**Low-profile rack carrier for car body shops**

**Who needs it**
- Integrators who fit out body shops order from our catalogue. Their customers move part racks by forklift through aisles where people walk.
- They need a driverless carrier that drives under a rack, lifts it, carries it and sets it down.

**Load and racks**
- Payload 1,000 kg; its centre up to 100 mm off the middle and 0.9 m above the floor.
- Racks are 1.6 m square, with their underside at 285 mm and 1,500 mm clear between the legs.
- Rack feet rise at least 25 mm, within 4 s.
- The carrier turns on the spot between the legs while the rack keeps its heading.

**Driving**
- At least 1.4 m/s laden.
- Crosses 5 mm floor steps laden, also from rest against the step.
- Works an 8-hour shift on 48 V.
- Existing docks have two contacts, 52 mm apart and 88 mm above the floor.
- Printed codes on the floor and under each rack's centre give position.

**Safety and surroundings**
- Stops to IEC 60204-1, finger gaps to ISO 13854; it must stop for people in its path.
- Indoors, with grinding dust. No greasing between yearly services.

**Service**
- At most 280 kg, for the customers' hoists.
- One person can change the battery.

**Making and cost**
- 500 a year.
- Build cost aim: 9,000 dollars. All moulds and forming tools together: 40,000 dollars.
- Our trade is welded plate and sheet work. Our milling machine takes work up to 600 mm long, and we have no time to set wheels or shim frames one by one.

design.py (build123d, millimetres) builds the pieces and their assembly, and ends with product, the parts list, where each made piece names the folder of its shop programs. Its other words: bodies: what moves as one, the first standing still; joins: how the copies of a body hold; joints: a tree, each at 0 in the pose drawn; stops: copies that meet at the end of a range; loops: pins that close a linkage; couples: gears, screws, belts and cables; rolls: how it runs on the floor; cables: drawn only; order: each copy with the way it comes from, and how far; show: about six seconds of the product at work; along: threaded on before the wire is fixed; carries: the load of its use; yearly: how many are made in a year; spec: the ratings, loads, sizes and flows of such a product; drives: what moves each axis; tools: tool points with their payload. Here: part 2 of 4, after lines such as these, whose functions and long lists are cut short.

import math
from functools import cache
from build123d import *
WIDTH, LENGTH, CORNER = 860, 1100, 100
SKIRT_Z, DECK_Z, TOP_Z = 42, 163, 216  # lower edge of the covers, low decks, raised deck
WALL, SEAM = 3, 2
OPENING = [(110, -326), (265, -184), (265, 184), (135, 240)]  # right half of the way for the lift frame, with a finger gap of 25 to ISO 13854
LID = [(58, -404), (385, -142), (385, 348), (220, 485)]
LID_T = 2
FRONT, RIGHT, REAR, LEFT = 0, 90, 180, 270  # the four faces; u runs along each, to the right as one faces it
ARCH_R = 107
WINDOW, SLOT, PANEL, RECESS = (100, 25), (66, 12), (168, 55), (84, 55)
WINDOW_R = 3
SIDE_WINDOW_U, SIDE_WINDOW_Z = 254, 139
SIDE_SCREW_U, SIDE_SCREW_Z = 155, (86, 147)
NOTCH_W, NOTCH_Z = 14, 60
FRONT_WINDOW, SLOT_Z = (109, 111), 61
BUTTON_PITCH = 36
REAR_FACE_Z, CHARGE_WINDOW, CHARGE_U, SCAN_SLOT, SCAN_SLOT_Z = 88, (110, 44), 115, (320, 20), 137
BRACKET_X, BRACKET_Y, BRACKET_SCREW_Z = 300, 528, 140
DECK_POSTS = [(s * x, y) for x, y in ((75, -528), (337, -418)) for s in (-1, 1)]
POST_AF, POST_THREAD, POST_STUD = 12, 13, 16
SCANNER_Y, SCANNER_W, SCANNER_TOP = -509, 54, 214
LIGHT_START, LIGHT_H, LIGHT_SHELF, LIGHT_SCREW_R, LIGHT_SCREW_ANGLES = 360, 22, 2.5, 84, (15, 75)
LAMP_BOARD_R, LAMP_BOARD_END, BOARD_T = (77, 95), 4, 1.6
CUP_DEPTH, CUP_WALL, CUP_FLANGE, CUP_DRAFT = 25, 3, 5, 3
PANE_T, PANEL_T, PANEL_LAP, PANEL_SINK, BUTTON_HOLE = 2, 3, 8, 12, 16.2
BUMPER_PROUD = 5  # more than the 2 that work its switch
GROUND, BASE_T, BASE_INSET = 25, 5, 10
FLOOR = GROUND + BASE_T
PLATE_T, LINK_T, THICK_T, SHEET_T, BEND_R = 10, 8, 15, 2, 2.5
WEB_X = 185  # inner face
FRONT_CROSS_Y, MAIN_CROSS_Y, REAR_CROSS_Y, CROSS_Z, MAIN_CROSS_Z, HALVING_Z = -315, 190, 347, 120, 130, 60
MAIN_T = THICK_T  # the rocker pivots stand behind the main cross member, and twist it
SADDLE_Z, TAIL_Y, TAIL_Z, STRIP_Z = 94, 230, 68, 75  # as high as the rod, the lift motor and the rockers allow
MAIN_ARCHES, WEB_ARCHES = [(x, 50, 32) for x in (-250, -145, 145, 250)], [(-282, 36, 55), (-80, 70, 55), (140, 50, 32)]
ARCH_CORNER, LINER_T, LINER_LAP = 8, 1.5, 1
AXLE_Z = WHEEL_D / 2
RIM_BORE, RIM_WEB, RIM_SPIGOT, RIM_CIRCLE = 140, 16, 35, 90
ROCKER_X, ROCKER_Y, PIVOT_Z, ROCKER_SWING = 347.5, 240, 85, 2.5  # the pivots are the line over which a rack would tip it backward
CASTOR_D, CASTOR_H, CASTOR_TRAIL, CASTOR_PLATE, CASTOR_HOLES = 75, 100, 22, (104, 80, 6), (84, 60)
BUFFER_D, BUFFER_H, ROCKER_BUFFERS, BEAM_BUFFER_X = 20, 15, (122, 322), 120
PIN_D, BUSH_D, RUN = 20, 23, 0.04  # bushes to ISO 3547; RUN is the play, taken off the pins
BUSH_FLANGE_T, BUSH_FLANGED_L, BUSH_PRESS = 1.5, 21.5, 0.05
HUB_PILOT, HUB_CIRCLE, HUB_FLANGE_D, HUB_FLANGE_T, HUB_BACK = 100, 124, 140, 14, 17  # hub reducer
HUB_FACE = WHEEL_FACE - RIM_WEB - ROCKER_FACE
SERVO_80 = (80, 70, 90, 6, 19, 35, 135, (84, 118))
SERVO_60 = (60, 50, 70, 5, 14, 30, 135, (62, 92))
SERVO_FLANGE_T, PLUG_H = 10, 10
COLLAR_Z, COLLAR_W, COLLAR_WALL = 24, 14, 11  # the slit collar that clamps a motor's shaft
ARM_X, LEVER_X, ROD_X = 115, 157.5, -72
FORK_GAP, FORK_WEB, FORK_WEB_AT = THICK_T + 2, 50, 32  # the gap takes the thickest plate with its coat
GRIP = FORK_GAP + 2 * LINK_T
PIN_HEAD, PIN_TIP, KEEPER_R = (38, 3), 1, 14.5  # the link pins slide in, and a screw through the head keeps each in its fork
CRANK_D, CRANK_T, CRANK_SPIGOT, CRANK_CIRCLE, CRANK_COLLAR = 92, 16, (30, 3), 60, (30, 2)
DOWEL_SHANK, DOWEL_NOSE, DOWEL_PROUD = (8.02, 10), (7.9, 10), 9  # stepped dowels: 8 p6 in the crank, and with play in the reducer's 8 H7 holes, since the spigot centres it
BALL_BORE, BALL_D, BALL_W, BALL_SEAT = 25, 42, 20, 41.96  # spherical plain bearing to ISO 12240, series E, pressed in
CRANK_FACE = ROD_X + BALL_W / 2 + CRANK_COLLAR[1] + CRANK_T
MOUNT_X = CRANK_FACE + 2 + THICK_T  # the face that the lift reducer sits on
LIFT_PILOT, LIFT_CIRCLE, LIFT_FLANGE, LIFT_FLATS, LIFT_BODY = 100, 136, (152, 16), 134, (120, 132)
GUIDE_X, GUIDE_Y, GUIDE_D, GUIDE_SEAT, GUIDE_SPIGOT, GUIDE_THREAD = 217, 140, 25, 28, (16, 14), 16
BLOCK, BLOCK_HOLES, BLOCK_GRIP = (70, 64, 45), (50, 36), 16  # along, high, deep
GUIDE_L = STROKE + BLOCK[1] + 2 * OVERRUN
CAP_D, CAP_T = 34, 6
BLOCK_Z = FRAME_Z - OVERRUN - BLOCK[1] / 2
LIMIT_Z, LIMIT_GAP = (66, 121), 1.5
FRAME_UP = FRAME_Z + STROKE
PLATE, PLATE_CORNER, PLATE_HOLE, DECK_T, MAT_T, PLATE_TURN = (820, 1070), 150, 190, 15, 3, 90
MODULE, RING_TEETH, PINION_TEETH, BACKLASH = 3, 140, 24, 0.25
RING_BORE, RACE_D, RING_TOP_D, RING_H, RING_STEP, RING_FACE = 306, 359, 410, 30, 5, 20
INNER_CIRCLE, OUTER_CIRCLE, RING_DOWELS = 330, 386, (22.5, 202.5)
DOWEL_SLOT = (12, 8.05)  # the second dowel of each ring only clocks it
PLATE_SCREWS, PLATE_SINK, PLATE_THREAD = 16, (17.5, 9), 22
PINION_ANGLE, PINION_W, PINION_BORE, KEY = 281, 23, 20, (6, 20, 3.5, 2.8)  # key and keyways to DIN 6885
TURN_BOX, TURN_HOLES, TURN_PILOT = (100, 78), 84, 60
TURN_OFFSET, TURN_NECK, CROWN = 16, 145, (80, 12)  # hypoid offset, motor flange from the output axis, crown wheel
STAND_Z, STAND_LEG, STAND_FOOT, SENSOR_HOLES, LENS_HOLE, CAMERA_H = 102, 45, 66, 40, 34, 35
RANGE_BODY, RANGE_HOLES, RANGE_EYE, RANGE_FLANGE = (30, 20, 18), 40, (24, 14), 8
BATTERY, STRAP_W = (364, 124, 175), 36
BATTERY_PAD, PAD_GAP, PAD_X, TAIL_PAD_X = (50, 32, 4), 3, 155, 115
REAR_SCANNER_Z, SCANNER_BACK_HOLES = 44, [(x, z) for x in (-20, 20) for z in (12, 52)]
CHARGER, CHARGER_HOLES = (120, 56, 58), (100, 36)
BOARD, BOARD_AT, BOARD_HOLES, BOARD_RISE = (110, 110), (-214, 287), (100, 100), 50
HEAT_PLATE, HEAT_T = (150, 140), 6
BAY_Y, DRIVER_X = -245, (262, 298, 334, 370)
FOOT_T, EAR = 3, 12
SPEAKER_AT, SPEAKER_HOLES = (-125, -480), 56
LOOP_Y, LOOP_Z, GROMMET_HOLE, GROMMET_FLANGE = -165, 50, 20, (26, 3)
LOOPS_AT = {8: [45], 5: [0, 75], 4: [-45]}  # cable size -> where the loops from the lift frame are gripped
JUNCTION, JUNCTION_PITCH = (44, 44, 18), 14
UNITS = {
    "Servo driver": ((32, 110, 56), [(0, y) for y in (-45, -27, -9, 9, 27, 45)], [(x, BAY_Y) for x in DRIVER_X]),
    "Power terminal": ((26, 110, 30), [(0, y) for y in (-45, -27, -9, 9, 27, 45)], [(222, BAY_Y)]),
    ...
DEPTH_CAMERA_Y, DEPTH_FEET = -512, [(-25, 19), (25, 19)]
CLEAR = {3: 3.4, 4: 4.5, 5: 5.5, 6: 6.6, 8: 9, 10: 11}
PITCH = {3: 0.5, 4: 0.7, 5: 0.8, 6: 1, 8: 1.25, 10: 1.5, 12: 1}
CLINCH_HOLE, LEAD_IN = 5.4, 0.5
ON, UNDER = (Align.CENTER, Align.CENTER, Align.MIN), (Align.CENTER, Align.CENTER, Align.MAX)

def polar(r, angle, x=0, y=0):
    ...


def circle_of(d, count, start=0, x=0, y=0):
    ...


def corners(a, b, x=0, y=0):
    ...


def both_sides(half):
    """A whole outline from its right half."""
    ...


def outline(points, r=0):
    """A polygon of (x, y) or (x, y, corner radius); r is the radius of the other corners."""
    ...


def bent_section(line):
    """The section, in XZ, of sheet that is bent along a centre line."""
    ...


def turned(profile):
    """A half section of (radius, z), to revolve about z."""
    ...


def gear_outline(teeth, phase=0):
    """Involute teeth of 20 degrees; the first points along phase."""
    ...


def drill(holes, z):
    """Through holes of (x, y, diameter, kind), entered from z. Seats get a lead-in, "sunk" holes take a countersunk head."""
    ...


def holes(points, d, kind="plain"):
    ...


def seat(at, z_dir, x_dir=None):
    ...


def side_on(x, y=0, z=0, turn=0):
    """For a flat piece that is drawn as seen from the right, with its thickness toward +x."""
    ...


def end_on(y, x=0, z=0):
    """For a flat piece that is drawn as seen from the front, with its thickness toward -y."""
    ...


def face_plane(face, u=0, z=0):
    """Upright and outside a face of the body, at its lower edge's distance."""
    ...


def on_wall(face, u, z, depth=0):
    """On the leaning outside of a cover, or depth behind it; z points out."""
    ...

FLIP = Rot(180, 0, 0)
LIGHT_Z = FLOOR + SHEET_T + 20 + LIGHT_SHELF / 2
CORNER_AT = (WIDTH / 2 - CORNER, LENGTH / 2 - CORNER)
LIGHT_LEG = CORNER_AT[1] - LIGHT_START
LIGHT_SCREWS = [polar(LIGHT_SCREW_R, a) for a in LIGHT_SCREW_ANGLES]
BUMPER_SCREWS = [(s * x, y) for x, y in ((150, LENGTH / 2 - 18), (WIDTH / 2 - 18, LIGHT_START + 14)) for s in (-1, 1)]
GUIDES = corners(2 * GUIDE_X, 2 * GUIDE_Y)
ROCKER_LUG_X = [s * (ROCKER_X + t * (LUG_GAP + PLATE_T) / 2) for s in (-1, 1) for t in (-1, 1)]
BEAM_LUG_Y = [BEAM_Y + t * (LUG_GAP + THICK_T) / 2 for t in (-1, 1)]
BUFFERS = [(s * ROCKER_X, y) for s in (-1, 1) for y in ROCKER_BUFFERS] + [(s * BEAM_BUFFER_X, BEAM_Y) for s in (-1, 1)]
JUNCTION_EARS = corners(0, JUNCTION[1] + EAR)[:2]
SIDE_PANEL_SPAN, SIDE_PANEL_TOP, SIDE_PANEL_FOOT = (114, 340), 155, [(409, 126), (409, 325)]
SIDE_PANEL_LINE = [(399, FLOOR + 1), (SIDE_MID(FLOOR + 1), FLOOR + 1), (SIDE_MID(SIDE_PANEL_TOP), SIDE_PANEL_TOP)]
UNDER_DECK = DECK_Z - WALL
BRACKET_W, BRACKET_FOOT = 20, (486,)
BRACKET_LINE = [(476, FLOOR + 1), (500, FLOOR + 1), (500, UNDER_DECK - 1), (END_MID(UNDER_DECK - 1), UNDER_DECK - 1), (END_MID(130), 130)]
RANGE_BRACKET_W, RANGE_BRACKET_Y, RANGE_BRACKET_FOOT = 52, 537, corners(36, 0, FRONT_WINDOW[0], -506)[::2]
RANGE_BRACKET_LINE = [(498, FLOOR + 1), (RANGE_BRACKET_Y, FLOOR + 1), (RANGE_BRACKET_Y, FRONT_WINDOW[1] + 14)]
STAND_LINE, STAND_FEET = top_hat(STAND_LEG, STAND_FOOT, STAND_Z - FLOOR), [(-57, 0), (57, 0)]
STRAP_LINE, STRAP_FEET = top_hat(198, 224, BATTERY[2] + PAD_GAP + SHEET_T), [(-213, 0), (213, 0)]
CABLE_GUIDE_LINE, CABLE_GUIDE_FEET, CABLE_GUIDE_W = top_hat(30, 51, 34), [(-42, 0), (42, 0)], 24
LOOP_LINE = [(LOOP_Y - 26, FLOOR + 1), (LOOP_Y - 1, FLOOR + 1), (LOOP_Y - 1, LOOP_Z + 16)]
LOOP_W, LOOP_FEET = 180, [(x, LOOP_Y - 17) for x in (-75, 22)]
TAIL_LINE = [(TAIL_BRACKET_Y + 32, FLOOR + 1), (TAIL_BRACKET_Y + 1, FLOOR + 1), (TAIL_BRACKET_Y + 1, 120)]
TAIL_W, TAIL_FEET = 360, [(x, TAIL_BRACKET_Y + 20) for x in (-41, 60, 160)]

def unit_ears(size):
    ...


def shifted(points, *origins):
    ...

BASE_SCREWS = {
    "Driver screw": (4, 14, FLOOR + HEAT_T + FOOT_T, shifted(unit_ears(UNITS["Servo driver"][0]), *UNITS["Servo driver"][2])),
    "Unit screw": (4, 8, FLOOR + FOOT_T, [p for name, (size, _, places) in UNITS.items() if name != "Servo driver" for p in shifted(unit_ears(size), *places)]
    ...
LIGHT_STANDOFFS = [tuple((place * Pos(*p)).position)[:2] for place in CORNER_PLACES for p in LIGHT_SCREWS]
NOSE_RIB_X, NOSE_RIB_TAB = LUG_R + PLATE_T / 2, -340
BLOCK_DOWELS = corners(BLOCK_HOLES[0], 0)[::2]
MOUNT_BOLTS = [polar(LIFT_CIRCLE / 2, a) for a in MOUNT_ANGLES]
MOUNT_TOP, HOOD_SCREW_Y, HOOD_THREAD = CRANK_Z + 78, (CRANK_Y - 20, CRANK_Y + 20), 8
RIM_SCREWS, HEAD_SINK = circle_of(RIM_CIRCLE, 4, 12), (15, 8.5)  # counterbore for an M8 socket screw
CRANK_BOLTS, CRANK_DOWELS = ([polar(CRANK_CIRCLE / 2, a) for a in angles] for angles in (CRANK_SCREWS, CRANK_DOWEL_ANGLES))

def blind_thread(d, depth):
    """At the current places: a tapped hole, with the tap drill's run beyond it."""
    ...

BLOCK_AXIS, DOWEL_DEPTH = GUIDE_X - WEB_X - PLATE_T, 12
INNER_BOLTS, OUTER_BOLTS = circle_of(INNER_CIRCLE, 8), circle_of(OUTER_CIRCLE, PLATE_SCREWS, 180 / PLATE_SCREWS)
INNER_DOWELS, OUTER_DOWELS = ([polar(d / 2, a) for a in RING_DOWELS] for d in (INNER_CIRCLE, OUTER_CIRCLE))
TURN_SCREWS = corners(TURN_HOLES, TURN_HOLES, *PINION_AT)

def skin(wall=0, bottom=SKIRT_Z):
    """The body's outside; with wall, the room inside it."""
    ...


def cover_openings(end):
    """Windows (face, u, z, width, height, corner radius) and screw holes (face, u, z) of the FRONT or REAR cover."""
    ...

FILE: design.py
def deck_screws(end):
    way = -1 if end == FRONT else 1
    return [(s * BRACKET_X, way * BRACKET_Y) for s in (-1, 1)] + [p for p in DECK_POSTS if p[1] * way > 0]


COVER_HOLE, LIGHT_GAP, SCANNER_GAP, TRIM_DEPTH = 5, 0.75, 1.5, 12
LIGHT_TOP = LIGHT_Z + LIGHT_H / 2 + LIGHT_GAP


def cover(end):
    way = -1 if end == FRONT else 1
    windows, screws, sides = cover_openings(end)
    with BuildPart() as shell:
        add(skin())
        add(skin(WALL, SKIRT_Z - 5), mode=Mode.SUBTRACT)
        split(bisect_by=Plane((0, way * SEAM / 2, 0), z_dir=(0, way, 0)))
        extrude(Pos(0, 0, TOP_Z - 10) * outline(both_sides(OPENING), 15), 20, mode=Mode.SUBTRACT)
        for face, u, z, w, h, r in windows:
            with BuildSketch(Plane(face_plane(face, u, z))):
                RectangleRounded(w, h, r)
            extrude(amount=-TRIM_DEPTH, mode=Mode.SUBTRACT)
        with Locations(*[on_wall(*screw) for screw in screws]):
            Cylinder(COVER_HOLE / 2, 3 * WALL, mode=Mode.SUBTRACT)
        for face, s in sides:  # wheel arch, and the notch beside it
            with BuildSketch(Plane(face_plane(face))):
                SlotCenterToCenter(2 * AXLE_Z, 2 * ARCH_R, rotation=90)
                with Locations((s * SIDE_SCREW_U, SKIRT_Z)):
                    SlotOverall(2 * (NOTCH_Z - SKIRT_Z), NOTCH_W, rotation=90)
            extrude(amount=-TRIM_DEPTH, mode=Mode.SUBTRACT)
        with Locations(*[(s * (CORNER_AT[0] - LIGHT_GAP + CORNER), way * (LIGHT_START - LIGHT_GAP + CORNER), LIGHT_TOP) for s in (-1, 1)]):
            Box(2 * CORNER, 2 * CORNER, LIGHT_TOP, align=UNDER, mode=Mode.SUBTRACT)  # corner lights
        with Locations(*[(x, y, DECK_Z) for x, y in deck_screws(end)]):
            Cylinder(COVER_HOLE / 2, 10, mode=Mode.SUBTRACT)
        if end == FRONT:
            with BuildSketch(Plane.XY.offset(DECK_Z)):
                with Locations((0, SCANNER_Y)):
                    RectangleRounded(SCANNER_W + 2 * SCANNER_GAP, SCANNER_W + 2 * SCANNER_GAP, 5)
            extrude(amount=5, both=True, mode=Mode.SUBTRACT)
    return shell.part


@cache
def make_front_cover():
    return cover(FRONT)


@cache
def make_rear_cover():
    return cover(REAR)


def lid(way):
    """Each half comes off with its cover."""
    with BuildPart() as half:
        with BuildSketch():
            add(outline(both_sides(LID), 20))
            add(outline(both_sides(OPENING), 15), mode=Mode.SUBTRACT)
        extrude(amount=LID_T)
        split(bisect_by=Plane((0, way * SEAM / 2, 0), z_dir=(0, way, 0)))
    return half.part


@cache
def make_front_lid():
    return lid(-1)


@cache
def make_rear_lid():
    return lid(1)


PANE_GAP = 0.1


def pane(w, h, r):
    with BuildPart() as glass:
        with BuildSketch():
            RectangleRounded(w - 2 * PANE_GAP, h - 2 * PANE_GAP, r - PANE_GAP)
        extrude(amount=PANE_T)
    return glass.part


@cache
def make_window():
    return pane(*WINDOW, WINDOW_R)


@cache
def make_camera_window():
    return pane(*SLOT, 5)


BUTTONS = [(BUTTON_PITCH * (k - 1.5), 0) for k in range(4)]
DISPLAY_U, DISPLAY_VIEW, DISPLAY_SCREWS, SERVICE_U = -22, (76, 30), corners(94, 0, -22, 0)[::2], 56


@cache
def make_control_panel():
    with BuildPart() as panel:
        with BuildSketch():
            RectangleRounded(PANEL[0] + 2 * PANEL_LAP, PANEL[1] + 2 * PANEL_LAP, 5)
        extrude(amount=PANEL_T)
        drill(holes(BUTTONS, BUTTON_HOLE), PANEL_T)
    return panel.part


@cache
def make_panel_frame():
    """Sets the control panel back, so that nothing brushes its buttons."""
    with BuildPart() as frame:
        with BuildSketch():
            RectangleRounded(PANEL[0] + 2 * PANEL_LAP, PANEL[1] + 2 * PANEL_LAP, 5)
            RectangleRounded(*PANEL, WINDOW_R, mode=Mode.SUBTRACT)
        extrude(amount=PANEL_SINK)
    return frame.part


@cache
def make_service_panel():
    with BuildPart() as panel:
        with BuildSketch():
            RectangleRounded(PANEL[0] + 2 * PANEL_LAP, PANEL[1] + 2 * PANEL_LAP, 5)
            with Locations((DISPLAY_U, 0)):
                RectangleRounded(*DISPLAY_VIEW, 2, mode=Mode.SUBTRACT)
        extrude(amount=PANEL_T)
        drill(holes([(SERVICE_U, 0)], BUTTON_HOLE) + holes(DISPLAY_SCREWS, CLEAR[3]), PANEL_T)
    return panel.part


def cup_room():
    with BuildPart() as room:
        with BuildSketch():
            RectangleRounded(*RECESS, 4)
        extrude(amount=-CUP_DEPTH, taper=CUP_DRAFT)
    return room.part


@cache
def make_stop_cup():
    with BuildPart() as cup:
        with BuildSketch():
            RectangleRounded(RECESS[0] + 2 * CUP_FLANGE, RECESS[1] + 2 * CUP_FLANGE, 4 + CUP_FLANGE)
        extrude(amount=-CUP_WALL)
        with BuildSketch():
            RectangleRounded(RECESS[0] + 2 * CUP_WALL, RECESS[1] + 2 * CUP_WALL, 4 + CUP_WALL)
        extrude(amount=-CUP_DEPTH - CUP_WALL, taper=CUP_DRAFT)
        fillet(cup.edges().group_by(Axis.Z)[0], 1 + CUP_WALL)
        add(cup_room(), mode=Mode.SUBTRACT)
        fillet([e for e in cup.edges() if abs(e.center().Z + CUP_DEPTH) < 0.01 and abs(e.center().X) < RECESS[0] / 2 and abs(e.center().Y) < RECESS[1] / 2], 1)
        Hole(BUTTON_HOLE / 2)
    return cup.part


@cache
def make_light_lens():
    """A quarter round the corner and a leg along the side. It is the same upside down, so one lens serves all corners."""
    h, shelf, back, slant = LIGHT_H / 2, LIGHT_SHELF / 2, CORNER - 2.7, 1
    with BuildPart() as lens:
        with BuildSketch(Plane.XZ) as section:
            with BuildLine():
                Polyline((CORNER - 0.4, h), (back + 0.3, h), (back, shelf), (LAMP_BOARD_R[0], shelf), (LAMP_BOARD_R[0], -shelf), (back, -shelf), (back + 0.3, -h), (CORNER - 0.4, -h))
                for s in (-1, 1):
                    SagittaArc((CORNER - 0.4, s * h), (CORNER + 1.2, 0), s * 0.25)
            make_face()
        revolve(axis=Axis.Z, revolution_arc=90)
        extrude(section.sketch, LIGHT_LEG, dir=(0, -1, 0))
        for end in (seat((CORNER, -LIGHT_LEG, 0), (1, 0, 0)), seat((0, CORNER, 0), (0, -1, 0))):  # draft on the ends
            with BuildSketch(Plane(end)):
                for s in (-1, 1):
                    add(outline([(0, s * shelf), (slant, s * (h + 1)), (-1, s * (h + 1)), (-1, s * shelf)]))
            extrude(amount=5, both=True, mode=Mode.SUBTRACT)
        drill(holes(LIGHT_SCREWS, CLEAR[3]), shelf)
    return lens.part


@cache
def make_lamp_board():
    inner, outer = LAMP_BOARD_R
    with BuildPart() as board:
        with BuildSketch():
            Circle(outer)
            Circle(inner, mode=Mode.SUBTRACT)
            add(outline([(0, 0), polar(2 * outer, LAMP_BOARD_END), polar(2 * outer, 90 - LAMP_BOARD_END)]), mode=Mode.INTERSECT)
        extrude(amount=BOARD_T)
        drill(holes(LIGHT_SCREWS, 3.2), BOARD_T)
    return board.part


@cache
def make_interface_board():
    with BuildPart() as board:
        Box(*BOARD, BOARD_T, align=ON)
        drill(holes(corners(*BOARD_HOLES), 3.2), BOARD_T)
    return board.part


# ---- Brackets
RANGE_SCREWS, FRONT_EYE = corners(RANGE_HOLES, 0)[::2], side_on(RANGE_BRACKET_Y + SHEET_T / 2, 0, FRONT_WINDOW[1])


def side_eye(hand):
    return on_wall(RIGHT, hand * SIDE_WINDOW_U, SIDE_WINDOW_Z, WALL)


def range_holes():
    """At the current places: the eye of a range sensor, and its two countersunk screws."""
    Box(*RANGE_EYE, 3 * SHEET_T, mode=Mode.SUBTRACT)
    with Locations(*RANGE_SCREWS):
        CounterSinkHole(CLEAR[3] / 2, 1.12 * 3, SHEET_T, 90)


def side_panel(hand):
    """For the right side: behind the wheel if hand is 1, ahead of it if -1."""
    near, far = SIDE_PANEL_SPAN
    with BuildPart() as panel:
        extrude(Pos(0, hand * near) * bent_section(SIDE_PANEL_LINE), far - near, dir=(0, hand, 0))
        with Locations(*[(x, hand * y, FLOOR) for x, y in SIDE_PANEL_FOOT]):
            Cylinder(CLEAR[5] / 2, 3 * SHEET_T, mode=Mode.SUBTRACT)
        with Locations(*[on_wall(RIGHT, hand * SIDE_SCREW_U, z, WALL) for z in SIDE_SCREW_Z]):
            Cylinder(CLINCH_HOLE / 2, 3 * SHEET_T, mode=Mode.SUBTRACT)
        with Locations(side_eye(hand)):
            range_holes()
    return panel.part


@cache
def make_side_panel_a():
    return side_panel(1)


@cache
def make_side_panel_b():
    return side_panel(-1)


@cache
def make_corner_bracket():
    with BuildPart() as bracket:
        extrude(bent_section(BRACKET_LINE), BRACKET_W / 2, both=True)
        with Locations((BRACKET_FOOT[0], 0, FLOOR)):
            Cylinder(CLEAR[5] / 2, 3 * SHEET_T, mode=Mode.SUBTRACT)
        with Locations(Pos(BRACKET_Y, 0, UNDER_DECK), Rot(0, 0, 90) * on_wall(FRONT, 0, BRACKET_SCREW_Z, WALL)):
            Cylinder(CLINCH_HOLE / 2, 3 * SHEET_T, mode=Mode.SUBTRACT)
    return bracket.part


@cache
def make_range_bracket():
    with BuildPart() as bracket:
        extrude(bent_section(RANGE_BRACKET_LINE), RANGE_BRACKET_W / 2, both=True)
        with Locations(*[(-y, x - FRONT_WINDOW[0], FLOOR) for x, y in RANGE_BRACKET_FOOT]):
            Cylinder(CLEAR[5] / 2, 3 * SHEET_T, mode=Mode.SUBTRACT)
        with Locations(FRONT_EYE):
            range_holes()
    return bracket.part


def hat(line, width, feet, top_holes=()):
    with BuildPart() as bracket:
        extrude(bent_section(line), width / 2, both=True)
        drill(holes(feet, CLEAR[5]) + list(top_holes), 0)
    return bracket.part


@cache
def make_sensor_stand():
    return hat(STAND_LINE, SCANNER_W, STAND_FEET, holes([(0, 0)], LENS_HOLE) + holes(corners(SENSOR_HOLES, SENSOR_HOLES), CLEAR[4]))


@cache
def make_battery_strap():
    return hat(STRAP_LINE, STRAP_W, STRAP_FEET)


@cache
def make_cable_guide():
    return hat(CABLE_GUIDE_LINE, CABLE_GUIDE_W, CABLE_GUIDE_FEET)


def angle_bracket(line, width, feet, upright_holes):
    """Its x is the body's y. The feet are at the body's (x, y), the upright's holes at its (x, z, diameter)."""
    with BuildPart() as bracket:
        extrude(bent_section(line), width / 2, both=True)
        with Locations(*[(y, -x, FLOOR) for x, y in feet]):
            Cylinder(CLEAR[5] / 2, 3 * SHEET_T, mode=Mode.SUBTRACT)
        for x, z, d in upright_holes:
            with Locations(side_on(line[-1][0], -x, z)):
                Cylinder(d / 2, 3 * SHEET_T, mode=Mode.SUBTRACT)
    return bracket.part


@cache
def make_loop_bracket():
    return angle_bracket(LOOP_LINE, LOOP_W, LOOP_FEET, [(x, LOOP_Z, GROMMET_HOLE) for places in LOOPS_AT.values() for x in places])


REAR_SCANNER_SCREWS, CHARGER_SCREWS = shifted(SCANNER_BACK_HOLES, (0, REAR_SCANNER_Z)), corners(*CHARGER_HOLES, -CHARGE_U, REAR_FACE_Z)


@cache
def make_tail_bracket():
    return angle_bracket(TAIL_LINE, TAIL_W, TAIL_FEET, [(x, z, CLEAR[4]) for x, z in REAR_SCANNER_SCREWS + CHARGER_SCREWS])


HOOD_Y, HOOD_SCREWS = (170, 335), [(MOUNT_X - THICK_T / 2, y) for y in HOOD_SCREW_Y]
HOOD_LINE = [(ROD_X - 21, SADDLE_Z), (ROD_X - 21, MOUNT_TOP + SHEET_T / 2), (MOUNT_X + 40, MOUNT_TOP + SHEET_T / 2)]


@cache
def make_crank_hood():
    with BuildPart() as hood:
        extrude(Pos(0, HOOD_Y[0]) * bent_section(HOOD_LINE), HOOD_Y[1] - HOOD_Y[0], dir=(0, 1, 0))
        drill(holes(HOOD_SCREWS, CLEAR[5]), MOUNT_TOP + SHEET_T)
    return hood.part


HEAT_AT = (sum(DRIVER_X) / len(DRIVER_X), BAY_Y)


@cache
def make_heat_plate():
    with BuildPart() as plate:
        with BuildSketch():
            RectangleRounded(*HEAT_PLATE, 5)
        extrude(amount=HEAT_T)
        drill(holes(shifted(BASE_SCREWS["Driver screw"][3], (-HEAT_AT[0], -HEAT_AT[1])), 6), HEAT_T)
    return plate.part


DECK_POST_L, LID_POST_L = UNDER_DECK - FLOOR, TOP_Z - WALL - BUFFER_H - FLOOR
POST_TOPS = {DECK_POST_L: 4, LID_POST_L: 6}  # a deck post takes a cover screw; the raised deck only rests on a lid post's buffer


def post(length):
    with BuildPart() as bar:
        with BuildSketch():
            RegularPolygon(POST_AF / 2, 6, major_radius=False)
        extrude(amount=length)
        for end, d in ((FLIP, 4), (Pos(0, 0, length), POST_TOPS[length])):
            with Locations(end):
                blind_thread(d, POST_THREAD)
    return bar.part


@cache
def make_deck_post():
    return post(DECK_POST_L)


@cache
def make_lid_post():
    return post(LID_POST_L)


def plugs(places, w=12):
    """At each place a keyed plug in its socket; its lead leaves along z."""
    with Locations(*places):
        Box(w, w, PLUG_H - 3, align=ON)
        Cylinder(0.4 * w, PLUG_H, align=ON)
        with Locations((w / 2, 0)):
            Box(2, 3, PLUG_H - 4, align=ON)


def tapped(points, d, z, depth):
    """Threads that go down from z, or up if depth is negative."""
    with Locations(*[(x, y, z - depth / 2) for x, y in points]):
        Cylinder(d / 2, abs(depth), mode=Mode.SUBTRACT)


def threads(points, d, z, depth, male=False):
    return [{"male": male, "d": d, "pitch": PITCH[d], "from": [x, y, z], "to": [x, y, z - depth]} for x, y in points]


def servo_plugs(servo):
    return [seat((0, servo[0] / 2, -back), (0, 1, 0)) for back in servo[7]]


@cache
def make_servo_case(servo):
    """Stator, spring brake and encoder in their housing, on a standard servo flange."""
    square, pilot, circle, screw, shaft, _, length, _ = servo
    with BuildPart() as case:
        with BuildSketch():
            Rectangle(square, square)
            Circle(0.66 * square, mode=Mode.INTERSECT)
        extrude(amount=-length)
        with Locations(*[(x, y, -SERVO_FLANGE_T) for x, y in circle_of(circle + 10, 4, 45)]):  # flutes for the screws
            Cylinder(screw + 5, length, align=UNDER, mode=Mode.SUBTRACT)
        for back in (0.55 * length, 0.8 * length):  # joints of brake and encoder housing
            with BuildSketch(Plane.XY.offset(-back)):
                Rectangle(square + 2, square + 2)
                Rectangle(square - 1.5, square - 1.5, mode=Mode.SUBTRACT)
            extrude(amount=1, mode=Mode.SUBTRACT)
        Cylinder(pilot / 2 - 0.015, 3, align=ON)
        drill(holes(circle_of(circle, 4, 45), CLEAR[screw]), 0)
        tapped([(0, 0)], shaft + 0.1, 3, length - 10)
        tapped([(0, 0)], square / 2 + 1, -14, length / 2)
        plugs(servo_plugs(servo), 16)
    return case.part


@cache
def make_servo_rotor(servo):
    square, _, _, _, shaft, out, length, _ = servo
    with BuildPart() as rotor:
        with Locations((0, 0, out)):
            Cylinder(shaft / 2, out + length - 14, align=UNDER)
        chamfer(rotor.edges().sort_by(Axis.Z)[-1], LEAD_IN)
        with Locations((0, 0, -14.2)):
            Cylinder(square / 4, length / 2 - 0.4, align=UNDER)
    return rotor.part


def collar_screw(servo):
    """The seat of the screw across the collar's slit."""
    return seat((servo[4] / 2 + 4, 5, COLLAR_Z), (0, 1, 0))


def motor_seat(servo, sun):
    """At the current place, in a reducer's back: pilot, threads, room for the input and the way to its screw; z points into the reducer."""
    _, pilot, circle, screw, shaft, *_ = servo
    tapped([(0, 0)], pilot, 0, -4)
    tapped([(0, 0)], shaft + 2 * COLLAR_WALL + 1, 0, -COLLAR_Z - COLLAR_W / 2 - 0.5)
    tapped([(0, 0)], shaft + 9.1, 0, -sun)
    tapped(circle_of(circle, 4, 45), screw, 0, -13)
    with Locations(collar_screw(servo)):
        Cylinder(4, HUB_FLANGE_D / 2, align=ON, mode=Mode.SUBTRACT)


@cache
def make_reducer_input(servo, length):
    """The clamping hub with the sun wheel; z = 0 is the motor's flange."""
    r = servo[4] / 2
    with BuildPart() as hub:
        with Locations((0, 0, 5)):
            Cylinder(r + 4.5, length - 5.5, align=ON)
        with Locations((0, 0, COLLAR_Z)):
            Cylinder(r + COLLAR_WALL, COLLAR_W)
        tapped([(0, 0)], servo[4], 0, -servo[5] - 1)
        Box(2 * r + COLLAR_WALL, 1.5, COLLAR_Z + COLLAR_W / 2, align=(Align.MIN, Align.CENTER, Align.MIN), mode=Mode.SUBTRACT)
        with Locations(collar_screw(servo)):
            Cylinder(3.8, 20, align=ON, mode=Mode.SUBTRACT)
            Cylinder(CLEAR[4] / 2, 5, align=UNDER, mode=Mode.SUBTRACT)
            Cylinder(2, 25, align=UNDER, mode=Mode.SUBTRACT)
    return hub.part


HUB_SUN = HUB_BACK + HUB_FACE - 20


@cache
def make_hub_reducer():
    with BuildPart() as housing:
        Cylinder(HUB_FLANGE_D / 2, HUB_FLANGE_T, align=ON)
        Cylinder(HUB_PILOT / 2 - 0.02, HUB_BACK, align=UNDER)
        chamfer(housing.edges().sort_by(Axis.Z)[0], 1)
        Cylinder(34, HUB_SUN - HUB_BACK, align=ON)  # carries the output bearings
        tapped(circle_of(HUB_CIRCLE, 8, 22.5), 8, 0, -HUB_FLANGE_T)
        with Locations((0, 0, -HUB_BACK)):
            motor_seat(SERVO_80, HUB_SUN)
    return housing.part


@cache
def make_hub_output():
    with BuildPart() as hub:
        with Locations((0, 0, HUB_FACE)):
            Cylinder(62, HUB_FACE - HUB_FLANGE_T - 0.2, align=UNDER)
            Cylinder(RIM_SPIGOT / 2 - 0.02, RIM_WEB, align=ON)
        chamfer(hub.edges().sort_by(Axis.Z)[-1], 1)
        tapped([(0, 0)], 68.1, 0, HUB_BACK - HUB_SUN - 0.2)
        tapped(RIM_SCREWS, 8, HUB_FACE, 16)
    return hub.part

LIFT_OUT, LIFT_SUN, LIFT_CARRIER = MOUNT_X - CRANK_FACE, LIFT_BODY[1] - 35, 55
LIFT_THREADS = [(-y, z) for y, z in MOUNT_BOLTS]  # as seen from the crank


@cache
def make_lift_reducer():
    with BuildPart() as housing:
        with BuildSketch():
            Circle(LIFT_FLANGE[0] / 2)
            Rectangle(LIFT_FLATS, LIFT_FLANGE[0] + 2, mode=Mode.INTERSECT)
        extrude(amount=-LIFT_FLANGE[1])
        Cylinder(LIFT_BODY[0] / 2, LIFT_BODY[1], align=UNDER)
        Cylinder(LIFT_PILOT / 2 - 0.02, THICK_T, align=ON)
        chamfer(housing.edges().sort_by(Axis.Z)[-1], 1)
        with Locations((0, 0, -LIFT_BODY[1])):
            motor_seat(SERVO_80, LIFT_SUN)
        tapped([(0, 0)], 80.1, THICK_T, THICK_T + LIFT_CARRIER)
        tapped(LIFT_THREADS, 10, 0, LIFT_FLANGE[1])
    return housing.part


@cache
def make_lift_output():
    with BuildPart() as flange:
        Cylinder(40, LIFT_OUT + LIFT_CARRIER - 0.2, align=UNDER)
        tapped([(0, 0)], SERVO_80[4] + 9.1, LIFT_SUN - LIFT_BODY[1] - LIFT_OUT, LIFT_CARRIER)
        tapped([(0, 0)], CRANK_SPIGOT[0], 0, CRANK_SPIGOT[1] + 1)
        tapped(CRANK_BOLTS, 8, 0, 16)
        tapped(CRANK_DOWELS, 8, 0, 10)
    return flange.part


TURN_SUN = TURN_NECK - CROWN[0] / 2 + 15
TURN_INPUT = seat((TURN_OFFSET, TURN_NECK, -TURN_BOX[1] / 2), (0, -1, 0), (-1, 0, 0))  # the motor lies toward the rear, its plugs down
CROWN_TOP = -TURN_BOX[1] / 2 - SERVO_60[4] / 2 - 5
PINION_SEAT = THICK_T + 2


@cache
def make_turn_reducer():
    """Motor adaptor, planetary stage in the neck, and hypoid stage in the case."""
    with BuildPart() as housing:
        Box(TURN_BOX[0], TURN_BOX[0], TURN_BOX[1], align=UNDER)
        fillet(housing.edges().filter_by(Axis.Z), 6)
        Cylinder(TURN_PILOT / 2, 8, align=ON)
        with Locations(TURN_INPUT):
            Cylinder(SERVO_60[0] / 2 - 0.5, TURN_NECK - TURN_BOX[0] / 2 + 1, align=ON)
            Box(SERVO_60[0], SERVO_60[0], 40, align=ON)
            motor_seat(SERVO_60, TURN_SUN)
        tapped([(0, 0)], 26.1, 8, TURN_BOX[1])
        tapped([(0, 0)], CROWN[0] + 1, CROWN_TOP + 1, CROWN[1] + 1.5)
        tapped(corners(TURN_HOLES, TURN_HOLES), 6, 0, 12)
    return housing.part


@cache
def make_turn_output():
    top = PINION_SEAT + PINION_W - 0.5
    with BuildPart() as shaft:
        with Locations((0, 0, PINION_SEAT)):
            Cylinder(13, PINION_SEAT + TURN_BOX[1] - 8.2, align=UNDER)
            Cylinder(PINION_BORE / 2 - 0.01, top - PINION_SEAT, align=ON)
        chamfer(shaft.edges().sort_by(Axis.Z)[-1], LEAD_IN)
        with Locations((0, 0, CROWN_TOP)):
            Cylinder(CROWN[0] / 2, CROWN[1], align=UNDER)
        tapped([(0, 0)], 8, top, 16)
        with BuildSketch(Plane(KEY_PLACE)):
            SlotOverall(KEY[1], KEY[0])
        extrude(amount=KEY[0], mode=Mode.SUBTRACT)
    return shaft.part


KEY_PLACE = seat((PINION_BORE / 2 - KEY[2], 0, PINION_SEAT + PINION_W / 2 - 0.3), (1, 0, 0), (0, 0, 1))


@cache
def make_key():
    with BuildPart() as key:
        with BuildSketch():
            SlotOverall(KEY[1], KEY[0])
        extrude(amount=KEY[0])
        chamfer(key.edges().filter_by(Axis.Z, reverse=True), 0.3)
    return key.part


RING_GRIP = RING_H - HEAD_SINK[1]


@cache
def make_inner_ring():
    with BuildPart() as ring:
        Cylinder(RACE_D / 2 - 0.1, RING_H, align=ON)
        Hole(RING_BORE / 2)
        with Locations(*[(x, y, RING_H) for x, y in INNER_BOLTS]):
            CounterBoreHole(CLEAR[8] / 2, HEAD_SINK[0] / 2, HEAD_SINK[1])
        drill(holes(INNER_DOWELS[:1], 8), RING_H)
        with BuildSketch():
            with Locations(INNER_DOWELS[1]):
                SlotOverall(*DOWEL_SLOT, rotation=RING_DOWELS[1])
        extrude(amount=DOWEL_DEPTH, mode=Mode.SUBTRACT)
        with Locations((0, 0, (RING_H + RING_STEP) / 2)):  # the ball track
            Torus(RACE_D / 2, 6.1, mode=Mode.SUBTRACT)
    return ring.part


@cache
def make_outer_ring():
    with BuildPart() as ring:
        extrude(gear_outline(RING_TEETH, PINION_ANGLE - PLATE_TURN + 180 / RING_TEETH), RING_FACE)
        Cylinder(RING_TOP_D / 2, RING_H, align=ON)
        Hole(RACE_D / 2)
        with Locations((0, 0, (RING_H - RING_STEP) / 2)):  # the row of balls
            Torus(RACE_D / 2, 6)
        tapped(OUTER_BOLTS, 10, RING_H, PLATE_THREAD)
        tapped(OUTER_DOWELS, 8, RING_H, 10)
        drill(holes([polar(min(math.hypot(*p) for p in TURN_SCREWS), 67.5)], 6), RING_H)  # a key reaches the reducer's covered screw
    return ring.part


@cache
def make_castor_plate():
    with BuildPart() as plate:
        with BuildSketch(Plane.XY.offset(CASTOR_H)):
            RectangleRounded(*CASTOR_PLATE[:2], 8)
        extrude(amount=-CASTOR_PLATE[2])
        drill(holes(corners(*CASTOR_HOLES), CLEAR[8]), CASTOR_H)
        with Locations((0, 0, CASTOR_H)):
            Cylinder(37, 12, align=UNDER)
            Cylinder(10, 20, align=UNDER)
    return plate.part


@cache
def make_castor_fork():
    race, half = CASTOR_H - 12.1, 32
    with BuildPart() as fork:
        with Locations((0, 0, race)):
            Cylinder(39, 9, align=UNDER)
            Hole(10.05)
        for x in (-half, half - 4):
            extrude(side_on(x) * outline([(-22, race - 2), (22, race - 2), (CASTOR_TRAIL + 14, 26, 10), (CASTOR_TRAIL - 14, 26, 10)]), 4)
        with Locations(side_on(0, CASTOR_TRAIL, CASTOR_D / 2)):
            Cylinder(6, 2 * half + 4)
    return fork.part


@cache
def make_castor_wheels():
    r = CASTOR_D / 2
    with BuildPart() as wheels:
        revolve(turned([(6.05, -27.8), (12, -27.8), (12, -27), (r, -27, 3), (r, -2, 3), (12, -2), (12, 2), (r, 2, 3), (r, 27, 3), (12, 27), (12, 27.8), (6.05, 27.8)]), Axis.Z)
    return wheels.part


@cache
def make_buffer():
    with BuildPart() as buffer:
        Cylinder(BUFFER_D / 2, BUFFER_H, align=ON)
        fillet(buffer.edges().sort_by(Axis.Z)[-1], 1)
        Cylinder(3, BASE_T, align=UNDER)
    return buffer.part


@cache
def make_arch_liner(width, height, plate):
    with BuildPart() as liner:
        with BuildSketch():
            RectangleRounded(width, 2 * height, ARCH_CORNER)
            RectangleRounded(width - 2 * LINER_T, 2 * (height - LINER_T), ARCH_CORNER - LINER_T, mode=Mode.SUBTRACT)
            with Locations((0, 5)):  # clear of the welds
                Rectangle(width, height, align=(Align.CENTER, Align.MIN), mode=Mode.INTERSECT)
        extrude(amount=plate / 2 + LINER_LAP, both=True)
    return liner.part


@cache
def make_grommet(bore):
    r, flange = GROMMET_HOLE / 2, GROMMET_FLANGE[0] / 2
    with BuildPart() as grommet:
        revolve(turned([(bore / 2, GROMMET_FLANGE[1]), (flange, GROMMET_FLANGE[1], 1), (flange, 0), (r, 0), (r, -SHEET_T), (r + 0.8, -SHEET_T), (r - 1, -8), (bore / 2, -8)]), Axis.Z)
    return grommet.part


@cache
def make_battery_pad():
    with BuildPart() as pad:
        Box(*BATTERY_PAD, align=UNDER)
    return pad.part


@cache
def make_bush(bore, outer, length):
    with BuildPart() as bush:
        Cylinder((outer + BUSH_PRESS) / 2, length, align=ON)
        Hole(bore / 2)
        chamfer(bush.edges().filter_by(GeomType.CIRCLE), 0.3)
    return bush.part


@cache
def make_flanged_bush():
    with BuildPart() as bush:
        Cylinder((BUSH_D + BUSH_PRESS) / 2, BUSH_FLANGED_L - BUSH_FLANGE_T, align=UNDER)
        chamfer(bush.edges().sort_by(Axis.Z)[0], 0.3)
        Cylinder(15, BUSH_FLANGE_T, align=ON)
        Hole(PIN_D / 2)
    return bush.part


BALL_SPHERE = 35.5


@cache
def make_ball_inner():
    with BuildPart() as ring:
        Sphere(BALL_SPHERE / 2 - 0.03)
        Box(BALL_D, BALL_D, BALL_W, mode=Mode.INTERSECT)
        Hole(BALL_BORE / 2)
    return ring.part


@cache
def make_ball_outer():
    with BuildPart() as ring:
        Cylinder(BALL_D / 2, BALL_W - 4)
        Sphere(BALL_SPHERE / 2, mode=Mode.SUBTRACT)
    return ring.part


@cache
def make_unit(name):
    """A cased unit on its foot, with cooling flutes on the larger ones."""
    (w, d, h), sockets, _ = UNITS[name]
    with BuildPart() as unit:
        Box(w, d, h, align=ON)
        chamfer(unit.edges().group_by(Axis.Z)[-1], 1)
        Box(w, d + 2 * EAR, FOOT_T, align=ON)
        if name in ("Servo driver", "Controller", "Converter"):
            with Locations(*[(s * w / 2, 0, z) for s in (-1, 1) for z in range(9, h - 5, 7)]):
                Box(5, d + 2, 3.5, mode=Mode.SUBTRACT)
        drill(holes(unit_ears((w, d, h)), CLEAR[4]), FOOT_T)
        plugs([Pos(x, y, h) for x, y in sockets])
    return unit.part


JUNCTION_PLUGS = [seat((s * JUNCTION[0] / 2, k * JUNCTION_PITCH, JUNCTION[2] / 2 + 1), (s, 0, 0), (0, 0, 1)) for s in (-1, 1) for k in (-1, 0, 1)]
TRUNK_PLUG = Pos(0, 0, JUNCTION[2])


@cache
def make_junction_box():
    with BuildPart() as box:
        Box(*JUNCTION, align=ON)
        chamfer(box.edges().group_by(Axis.Z)[-1], 1)
        Box(20, JUNCTION[1] + 2 * EAR, FOOT_T, align=ON)
        drill(holes(JUNCTION_EARS, CLEAR[4]), FOOT_T)
        plugs(JUNCTION_PLUGS, 10)
        plugs([TRUNK_PLUG], 18)
    return box.part


BATTERY_PLUGS = [side_on(BATTERY[0] / 2, y, 110) for y in (-48, -28)] + [seat((-BATTERY[0] / 2, y, z), (-1, 0, 0)) for y, z in ((-48, 120), (-28, 120), (-38, 80), (-38, 150))]


@cache
def make_battery():
    with BuildPart() as pack:
        Box(*BATTERY, align=ON)
        fillet(pack.edges().filter_by(Axis.Z), 5)
        with Locations((-110, 0, BATTERY[2]), (110, 0, BATTERY[2])):  # grips
            Box(36, 20, 30, mode=Mode.SUBTRACT)
        plugs(BATTERY_PLUGS, 16)
    return pack.part


SCANNER_BASE, SCANNER_EYE, SCANNER_CAP = DECK_Z + 5 - STAND_Z, 42, 7
SCANNER_BACK, SCANNER_PLUGS = end_on(SCANNER_W / 2), [seat((-SCANNER_W / 2, y, 30), (-1, 0, 0)) for y in (-10, 12)]


@cache
def make_scanner():
    height = SCANNER_TOP - STAND_Z
    with BuildPart() as scanner:
        with BuildSketch():
            RectangleRounded(SCANNER_W, SCANNER_W, 4)
        extrude(amount=height)
        with Locations((0, -7, SCANNER_BASE)):  # the beam sweeps between foot and hood
            Box(2 * SCANNER_W, SCANNER_W, height - SCANNER_BASE - SCANNER_CAP, align=ON, mode=Mode.SUBTRACT)
        chamfer(scanner.edges().group_by(Axis.Z)[-1], 1.5)
        tapped(corners(SENSOR_HOLES, SENSOR_HOLES), 4, 0, -8)
        with Locations(SCANNER_BACK):
            tapped(SCANNER_BACK_HOLES, 4, 0, -8)
        plugs(SCANNER_PLUGS)
    return scanner.part


@cache
def make_scanner_window():
    with BuildPart() as window:
        with Locations((0, -1.5, SCANNER_BASE)):
            Cone(SCANNER_EYE / 2 - 3, SCANNER_EYE / 2, SCANNER_TOP - STAND_Z - SCANNER_BASE - SCANNER_CAP, align=ON)
    return window.part


CAMERA_PLUG = seat((0, -SCANNER_W / 2, -CAMERA_H / 2), (0, -1, 0))


@cache
def make_code_camera():
    with BuildPart() as camera:
        Box(SCANNER_W, SCANNER_W, CAMERA_H, align=UNDER)
        fillet(camera.edges().filter_by(Axis.Z), 4)
        Cylinder(LENS_HOLE / 2 - 0.5, 10, align=ON)
        with Locations((0, 0, 10)):  # lens inside its ring light
            Cone(7, 11, 5, align=UNDER, mode=Mode.SUBTRACT)
        tapped(corners(SENSOR_HOLES, SENSOR_HOLES), 4, 0, 8)
        plugs([CAMERA_PLUG])
    return camera.part


DEPTH_PLUG = seat((0, 12, 28), (0, 1, 0))


@cache
def make_depth_camera():
    with BuildPart() as camera:
        Box(74, 24, SLOT_Z - FLOOR + 11, align=ON)
        with Locations((0, -12, SLOT_Z - FLOOR)):
            Box(74, 20, 22, align=(Align.CENTER, Align.MAX, Align.CENTER))
        with Locations((0, 12)):
            Box(74, 14, FOOT_T, align=(Align.CENTER, Align.MIN, Align.MIN))
        with Locations(*[seat((x, -32, SLOT_Z - FLOOR), (0, -1, 0)) for x in (-22, 0, 22)]):
            Cylinder(4, 2, mode=Mode.SUBTRACT)
        drill(holes(DEPTH_FEET, CLEAR[4]), FOOT_T)
        plugs([DEPTH_PLUG])
    return camera.part


RANGE_PLUG = seat((0, -RANGE_BODY[1] / 2, -RANGE_BODY[2] / 2 - 2), (0, -1, 0))


@cache
def make_range_sensor():
    with BuildPart() as sensor:
        Box(*RANGE_BODY, align=UNDER)
        Box(RANGE_HOLES + 9, 12, RANGE_FLANGE, align=UNDER)
        Box(RANGE_EYE[0] - 1, RANGE_EYE[1] - 1, 1.5, align=ON)
        tapped(RANGE_SCREWS, 3, 0, RANGE_FLANGE)
        plugs([RANGE_PLUG], 8)
    return sensor.part


PROXIMITY_L = 40


@cache
def make_proximity_switch():
    with BuildPart() as switch:
        Cylinder(6, PROXIMITY_L - 5, align=UNDER)
        Cylinder(4, PROXIMITY_L, align=UNDER)
        chamfer(switch.edges().sort_by(Axis.Z)[-1], 0.6)
    return switch.part


CHARGER_PLUG, CONTACT_X = side_on(CHARGER[0] / 2, 0, 14), 26


@cache
def make_charging_block():
    """Screwed on by its back; z points to the dock."""
    with BuildPart() as block:
        Box(*CHARGER, align=ON)
        tapped(corners(*CHARGER_HOLES), 4, 0, -10)
        plugs([CHARGER_PLUG], 16)
        for x in (-CONTACT_X, CONTACT_X):
            add(make_charging_contact(x), mode=Mode.SUBTRACT)
    return block.part


@cache
def make_charging_contact(x):
    with BuildPart() as contact:
        with Locations((x, 0, CHARGER[2] - 4)):
            Box(40, 32, 5, align=ON)
            Box(46, 38, 2, align=ON)
    return contact.part


SPEAKER_PLUG = Pos(0, 0, 32)


@cache
def make_speaker():
    with BuildPart() as speaker:
        with BuildSketch():
            RectangleRounded(SPEAKER_HOLES + 12, SPEAKER_HOLES + 12, 6)
        extrude(amount=FOOT_T)
        Cone(31, 22, 20, align=ON)
        Cylinder(20, 32, align=ON)
        Cone(28, 8, 12, align=ON, mode=Mode.SUBTRACT)
        drill(holes(corners(SPEAKER_HOLES, SPEAKER_HOLES), CLEAR[4]), FOOT_T)
        plugs([SPEAKER_PLUG], 8)
    return speaker.part


DISPLAY_PLUG = FLIP * Pos(0, 0, 14)


@cache
def make_display():
    with BuildPart() as display:
        Box(104, 42, 14, align=UNDER)
        tapped(shifted(DISPLAY_SCREWS, (-DISPLAY_U, 0)), 3, 0, 8)
        plugs([DISPLAY_PLUG], 10)
    return display.part


BUMPER_PLUG = Pos(190, LENGTH / 2 - BASE_INSET - 6, FLOOR + SHEET_T)


@cache
def make_bumper():
    """A rubber switch profile on a rail, round the rear end; its rail's lugs lie on the base plate."""
    low, high, proud = GROUND, SKIRT_Z - 1, BUMPER_PROUD
    with BuildPart() as bumper:
        with BuildSketch(Plane.XY.offset(low)):
            RectangleRounded(WIDTH + 2 * proud, LENGTH + 2 * proud, CORNER + proud)
        extrude(amount=high - low)
        fillet(bumper.edges().filter_by(Axis.Z, reverse=True), 4)
        with BuildSketch() as inside:
            RectangleRounded(WIDTH - 2 * BASE_INSET + 0.4, LENGTH - 2 * BASE_INSET + 0.4, CORNER - BASE_INSET + 0.2)
        extrude(amount=high, mode=Mode.SUBTRACT)
        with BuildSketch(Plane.XY.offset(FLOOR)):
            add(inside.sketch)
            RectangleRounded(WIDTH - 50, LENGTH - 50, CORNER - 25, mode=Mode.SUBTRACT)
            with Locations((0, LENGTH / 2), (-265, LENGTH / 2), (265, LENGTH / 2)):
                Rectangle(120, 60, mode=Mode.SUBTRACT)
            with Locations((0, LENGTH / 2)):
                Rectangle(280, 60, mode=Mode.SUBTRACT)
        extrude(amount=SHEET_T)
        split(bisect_by=Plane((0, LIGHT_START, 0), z_dir=(0, 1, 0)))
        drill(holes(BUMPER_SCREWS, CLEAR[4]) + holes(LIGHT_STANDOFFS[:4], CLEAR[3]), FLOOR)
        plugs([BUMPER_PLUG], 8)
    return bumper.part


STOP_RISE, STOP_DEEP, STOP_PANEL, BUTTON_DEEP, SOCKET_DEEP = 27, 34, 2, 33, 18


@cache
def make_stop_body():
    with BuildPart() as body:
        Cylinder(10, 5, align=ON)
        fillet(body.edges().sort_by(Axis.Z)[-1], 1.2)
        Cylinder(8, 9.5, align=UNDER)
        tapped([(0, 0)], 13.4, 5, 5)
    return body.part


@cache
def make_stop_head():
    with BuildPart() as head:
        with Locations((0, 0, STOP_RISE)):
            Cylinder(15, 14, align=UNDER)
        fillet(head.edges().sort_by(Axis.Z)[-1], 7)
        fillet(head.edges().sort_by(Axis.Z)[0], 1.5)
        with Locations((0, 0, 4.2)):
            Cylinder(6.55, 20, align=ON)
    return head.part


@cache
def make_stop_nut():
    with BuildPart() as nut:
        with Locations((0, 0, -STOP_PANEL - 2)):
            Cylinder(10, 4)
            with PolarLocations(10, 12):
                Cylinder(1, 4, mode=Mode.SUBTRACT)
        Hole(8)
    return nut.part


@cache
def make_stop_contacts():
    with BuildPart() as contacts:
        with Locations((0, 0, -9.5)):
            Box(20, 20, 6, align=UNDER)
            with GridLocations(8.8, 0, 2, 1):
                Box(8.5, 17.8, 18.5, align=UNDER)
            Box(14, 16, STOP_DEEP - 9.5, align=UNDER)  # the plug on its four tabs
    return contacts.part


@cache
def make_button():
    with BuildPart() as button:
        Cylinder(9, 2, align=ON)
        chamfer(button.edges().sort_by(Axis.Z)[-1], 0.8)
        tapped([(0, 0)], 13, 2, 1)
        Cylinder(6, 2.3, align=ON)
        Cylinder(8, 15, align=UNDER)
        Cylinder(7, 26, align=UNDER)
        with Locations((0, 0), *circle_of(8, 4)):
            Box(0.5, 2.8, BUTTON_DEEP, align=UNDER)
    return button.part


@cache
def make_service_socket():
    with BuildPart() as socket:
        Cylinder(9, 2.5, align=ON)
        Cylinder(8, 15, align=UNDER)
        Cylinder(6, SOCKET_DEEP, align=UNDER)
        tapped([(0, 0)], 11, 2.5, 9)
    return socket.part


# ---- Fasteners
HEX_KEY = {3: 2.5, 4: 3, 5: 4, 6: 5, 8: 6, 10: 8}
CAP_HEAD = {3: 5.5, 4: 7, 5: 8.5, 6: 10, 8: 13, 10: 16}
BUTTON_HEAD = {3: (5.7, 2), 4: (7.6, 2.5), 5: (9.5, 3), 6: (10.5, 4), 8: (14, 5)}


@cache
def make_screw(standard, d, length):
    if standard == "ISO4762":
        r, top, key = CAP_HEAD[d] / 2, d, HEX_KEY[d]
        head = [(d / 2, 0), (r, 0), (r, 0.9 * d), (r - 0.09 * d, top)]
    elif standard == "ISO7380":
        r, top, key = BUTTON_HEAD[d][0] / 2, 0.55 * d, BUTTON_HEAD[d][1]
        head = [(d / 2, 0), (r, 0), (r, 0.08 * d), (0.75 * r, 0.42 * d, 0.6 * d), (0.42 * r, top)]
    elif standard == "ISO4026":
        top, key, head = 0, d / 2, [(d / 2, 0)]
    else:
        top, key = 0, BUTTON_HEAD[d][1]
        head = [(d / 2, -0.62 * d), (1.12 * d, 0)]
    with BuildPart() as screw:
        revolve(turned([(0, -length), (0.4 * d, -length), (d / 2, 0.1 * d - length), *head, (0, top)]), Axis.Z)
        with BuildSketch(Plane.XY.offset(top)):
            RegularPolygon(key / 2, 6, major_radius=False)
        extrude(amount=-0.4 * d, mode=Mode.SUBTRACT)
    return screw.part


@cache
def make_nut(d, across, height):
    with BuildPart() as nut:
        with BuildSketch():
            RegularPolygon(across / 2, 6, major_radius=False)
            Circle(d / 2, mode=Mode.SUBTRACT)
        extrude(amount=height)
    return nut.part


@cache
def make_clinch_nut():
    with BuildPart() as nut:
        Cylinder(3.95, 2, align=ON)
        Cylinder(CLINCH_HOLE / 2, 0.9, align=UNDER)
        Hole(2)
    return nut.part


@cache
def make_dowel(d, length):
    with BuildPart() as dowel:
        Cylinder(d / 2, length, align=ON)
        chamfer(dowel.edges().filter_by(GeomType.CIRCLE), 0.1 * d)
    return dowel.part


@cache
def make_stepped_dowel():
    """It stands on its nose."""
    with BuildPart() as dowel:
        Cylinder(DOWEL_NOSE[0] / 2, DOWEL_NOSE[1], align=ON)
        with Locations((0, 0, DOWEL_NOSE[1])):
            Cylinder(DOWEL_SHANK[0] / 2, DOWEL_SHANK[1], align=ON)
        chamfer([dowel.edges().sort_by(Axis.Z)[k] for k in (0, -1)], 2 * LEAD_IN)
    return dowel.part


@cache
def make_standoff(length):
    with BuildPart() as standoff:
        with BuildSketch():
            RegularPolygon(2.75, 6, major_radius=False)
        extrude(amount=length)
        Cylinder(1.5, 6, align=UNDER)
        tapped([(0, 0)], 3, length, 7)
    return standoff.part


# ---- Where each copy stands, and on which body
PLACES, BODIES, SCREWS = {}, {"chassis": []}, {}


def put(name, body, *places):
    """Adds copies of a piece to a body, and gives their names."""
    first = len(PLACES.setdefault(name, []))
    PLACES[name] += places
    names = [f"{name}-{first + k + 1}" for k in range(len(places))]
    BODIES.setdefault(body, []).extend(names)
    return names


def screws(name, size, body, place, points, z=0):
    """Screws of size (standard, thread, length) at points of a place, their heads on z."""
    SCREWS[name] = size
    return put(name, body, *[place * Pos(x, y, z) for x, y in points])


def come(copies, way=(0, 0, 1), travel=250):
    """A step of assembly; way is a direction."""
    way = tuple(round(v, 4) for v in Plane(way).z_dir) if isinstance(way, Location) else way
    return {"put": copies, "from": list(way), "travel": travel}


def group(name, steps):
    return {"group": name, "steps": [{"put": steps[0]["put"]}, *steps[1:]]}


JOINS, JOINTS, LOOPS, COUPLES, STOPS, ORDER = [], [], [], [], [], []
X_AXIS, Y_AXIS, Z_AXIS, DOWN, HERE = (1, 0, 0), (0, 1, 0), (0, 0, 1), (0, 0, -1), Location()
CAP, BUTTON, SUNK, STUD = "ISO4762", "ISO7380", "ISO10642", "ISO4026"


def join(kind, one, others):
    JOINS.extend([one, other, kind] for other in others)


def hinge(name, on, moves, at, axis, **more):
    JOINTS.append({"name": name, "type": "hinge", "on": on, "moves": moves, "at": list(at), "axis": list(axis), **more})


def gearmotor(name, servo, motor, body, place, reducer_input, joint, ratio, output):
    """The steps that put a servo motor on its reducer; the rotor turns ratio times as fast as joint."""
    rotor, axis = f"{name} rotor", [abs(round(v)) for v in Plane(place).z_dir]
    case, shaft = put(f"{motor} motor", body, place), put(f"{motor} rotor", rotor, place)
    join("clamp", reducer_input[0], shaft)
    hinge(rotor, body, rotor, tuple(place.position), axis)
    COUPLES.append({"follows": rotor, "drive": joint, "ratio": ratio, "between": [reducer_input[0], output[0]], "unit": True})
    bolts = screws(f"{motor} motor screw", (CAP, servo[3], 20), body, place * FLIP, circle_of(servo[2], 4, 45), SERVO_FLANGE_T)
    pinch = screws("Collar screw", (CAP, 4, 16), rotor, place * collar_screw(servo), [(0, 0)])
    MOTORS[name] = (case + shaft, [place * plug for plug in servo_plugs(servo)])
    return [come(case + shaft, place * FLIP, 60), come(bolts, place * FLIP, 150), come(pinch, place * collar_screw(servo), 100)]


def base_screws(name, travel=250):
    d, length, z, points = BASE_SCREWS[name]
    return come(screws(name, (BUTTON if d == 5 else CAP, d, length), "chassis", HERE, points, z), Z_AXIS, travel)


MOTORS = {}

# All screws go in with medium threadlocker, and dowels with retaining compound

# Chassis: tabs in the base plate's slots, and MAG fillet welds, which keep out of the battery's bay; the beads aren't drawn
base = put("Base plate", "chassis", Pos(0, 0, GROUND))
main = put("Main cross member", "chassis", end_on(MAIN_CROSS_Y + MAIN_T))
webs = put("Web", "chassis", side_on(-WEB_X - PLATE_T), side_on(WEB_X))
crosses = put("Cross member", "chassis", end_on(FRONT_CROSS_Y + PLATE_T), end_on(REAR_CROSS_Y + PLATE_T))
ribs = put("Nose rib", "chassis", side_on(-NOSE_RIB_X - PLATE_T / 2), side_on(NOSE_RIB_X - PLATE_T / 2))
lugs = put("Pivot lug", "chassis", *[seat((x - math.copysign(PLATE_T / 2, x), ROCKER_Y, 0), (math.copysign(1, x), 0, 0), (0, math.copysign(1, x), 0)) for x in ROCKER_LUG_X]) + put("Beam lug", "chassis", *[end_on(y + THICK_T / 2) for y in BEAM_LUG_Y])
mount = put("Motor mount", "chassis", side_on(MOUNT_X - THICK_T))
doublers = put("Tail doubler", "chassis", side_on(-WEB_X), side_on(WEB_X - PLATE_T))
join("weld", base[0], main + webs + crosses + ribs + lugs + mount + doublers)
join("weld", main[0], webs + lugs[:4] + mount + doublers)
JOINS += [[web, doubler, "weld"] for web, doubler in zip(webs, doublers)]
join("weld", crosses[0], webs + ribs)
join("weld", crosses[1], webs + mount + doublers)
for rib in ribs:
    join("weld", rib, lugs[4:])
ORDER += [{"put": base}, come(main), come(webs), come(crosses), come(doublers), come(lugs), come(ribs), come(mount)]
buffers = put("Buffer", "chassis", *[Pos(x, y, FLOOR) for x, y in BUFFERS])
ORDER.append(come(buffers))
WEB_LINERS = ("Narrow liner", "Wide liner", "Low liner")
LINERS = {"Deep liner": (*MAIN_ARCHES[0][1:], MAIN_T), **{name: (*arch[1:], PLATE_T) for name, arch in zip(WEB_LINERS, WEB_ARCHES)}}
liners = put("Deep liner", "chassis", *[end_on(MAIN_CROSS_Y + MAIN_T / 2, x, FLOOR) for x, _, _ in MAIN_ARCHES])
join("glue", main[0], liners)
ORDER.append(come(liners, (0, -1, 0), 15))
for web, s in zip(webs, (-1, 1)):
    liners = [put(name, "chassis", side_on(s * (WEB_X + PLATE_T / 2), y, FLOOR))[0] for name, (y, _, _) in zip(WEB_LINERS, WEB_ARCHES)]
    join("glue", web, liners)
    ORDER.append(come(liners, (s, 0, 0), 15))


def capped(body, place):
    return [come(put("End cap", body, place), place, 40), come(screws("Cap screw", (SUNK, 8, 20), body, place, [(0, 0)], CAP_T), place, 40)]


# Guide blocks, each with its post and the post's lower cap; and the limit switches beside the front right one
blocks = []
for k, (x, y) in enumerate(GUIDES):
    s = math.copysign(1, x)
    place = seat((s * (WEB_X + PLATE_T), y, BLOCK_Z), (s, 0, 0), (0, s, 0))
    blocks += put("Guide block", "chassis", place)
    pair = put("Guide bush", "chassis", Pos(x, y, BLOCK_Z - BLOCK[1] / 2 + 1), Pos(x, y, BLOCK_Z + BLOCK[1] / 2 - 26))
    dowels = put("Block dowel", "chassis", *[place * Pos(*p, -8) for p in BLOCK_DOWELS])
    join("press", blocks[-1], pair + dowels)
    steps = [come(blocks[-1:]), come(pair[:1], Z_AXIS, 80), come(pair[1:], Z_AXIS, 40), come(dowels, place * FLIP, 30), come(put("Guide post", "lift frame", Pos(x, y, FRAME_UP)), Z_AXIS, 100)]
    ORDER += [group(f"guide {k + 1}", steps + capped("lift frame", Pos(x, y, FRAME_UP - GUIDE_L) * FLIP)), come([f"@guide {k + 1}"], place, 40)]
    ORDER += [come(screws("Block screw", (CAP, 8, 25), "chassis", place, corners(*BLOCK_HOLES), BLOCK_GRIP), place, 70)]
LIMIT_PLACES = [side_on(GUIDE_X - CAP_D / 2 - LIMIT_GAP, -GUIDE_Y, z) for z in LIMIT_Z]
ORDER += [come(put("Proximity switch", "chassis", *LIMIT_PLACES), (-1, 0, 0), 60), come(put("Switch nut", "chassis", *[side_on(WEB_X - 6, -GUIDE_Y, z) for z in LIMIT_Z]), (-1, 0, 0), 60)]


def pinned(body, side, eye):
    """The steps for a link pin and its keeper screw; side lies on the fork's outer face, with z pointing out, and eye is one of the plate's."""
    x, angle = eye
    place = side * Pos(x, 0) * Rot(0, 0, angle)
    return [come(put("Link pin", body, place), place, 40), come(screws("Keeper screw", (BUTTON, 4, 10), body, place, [(KEEPER_R, 0)], PIN_HEAD[1]), place, 20)]


def fork_plates(name, body, middle):
    return put(name, body, middle * Pos(0, 0, -GRIP / 2), middle * Pos(0, 0, FORK_GAP / 2))
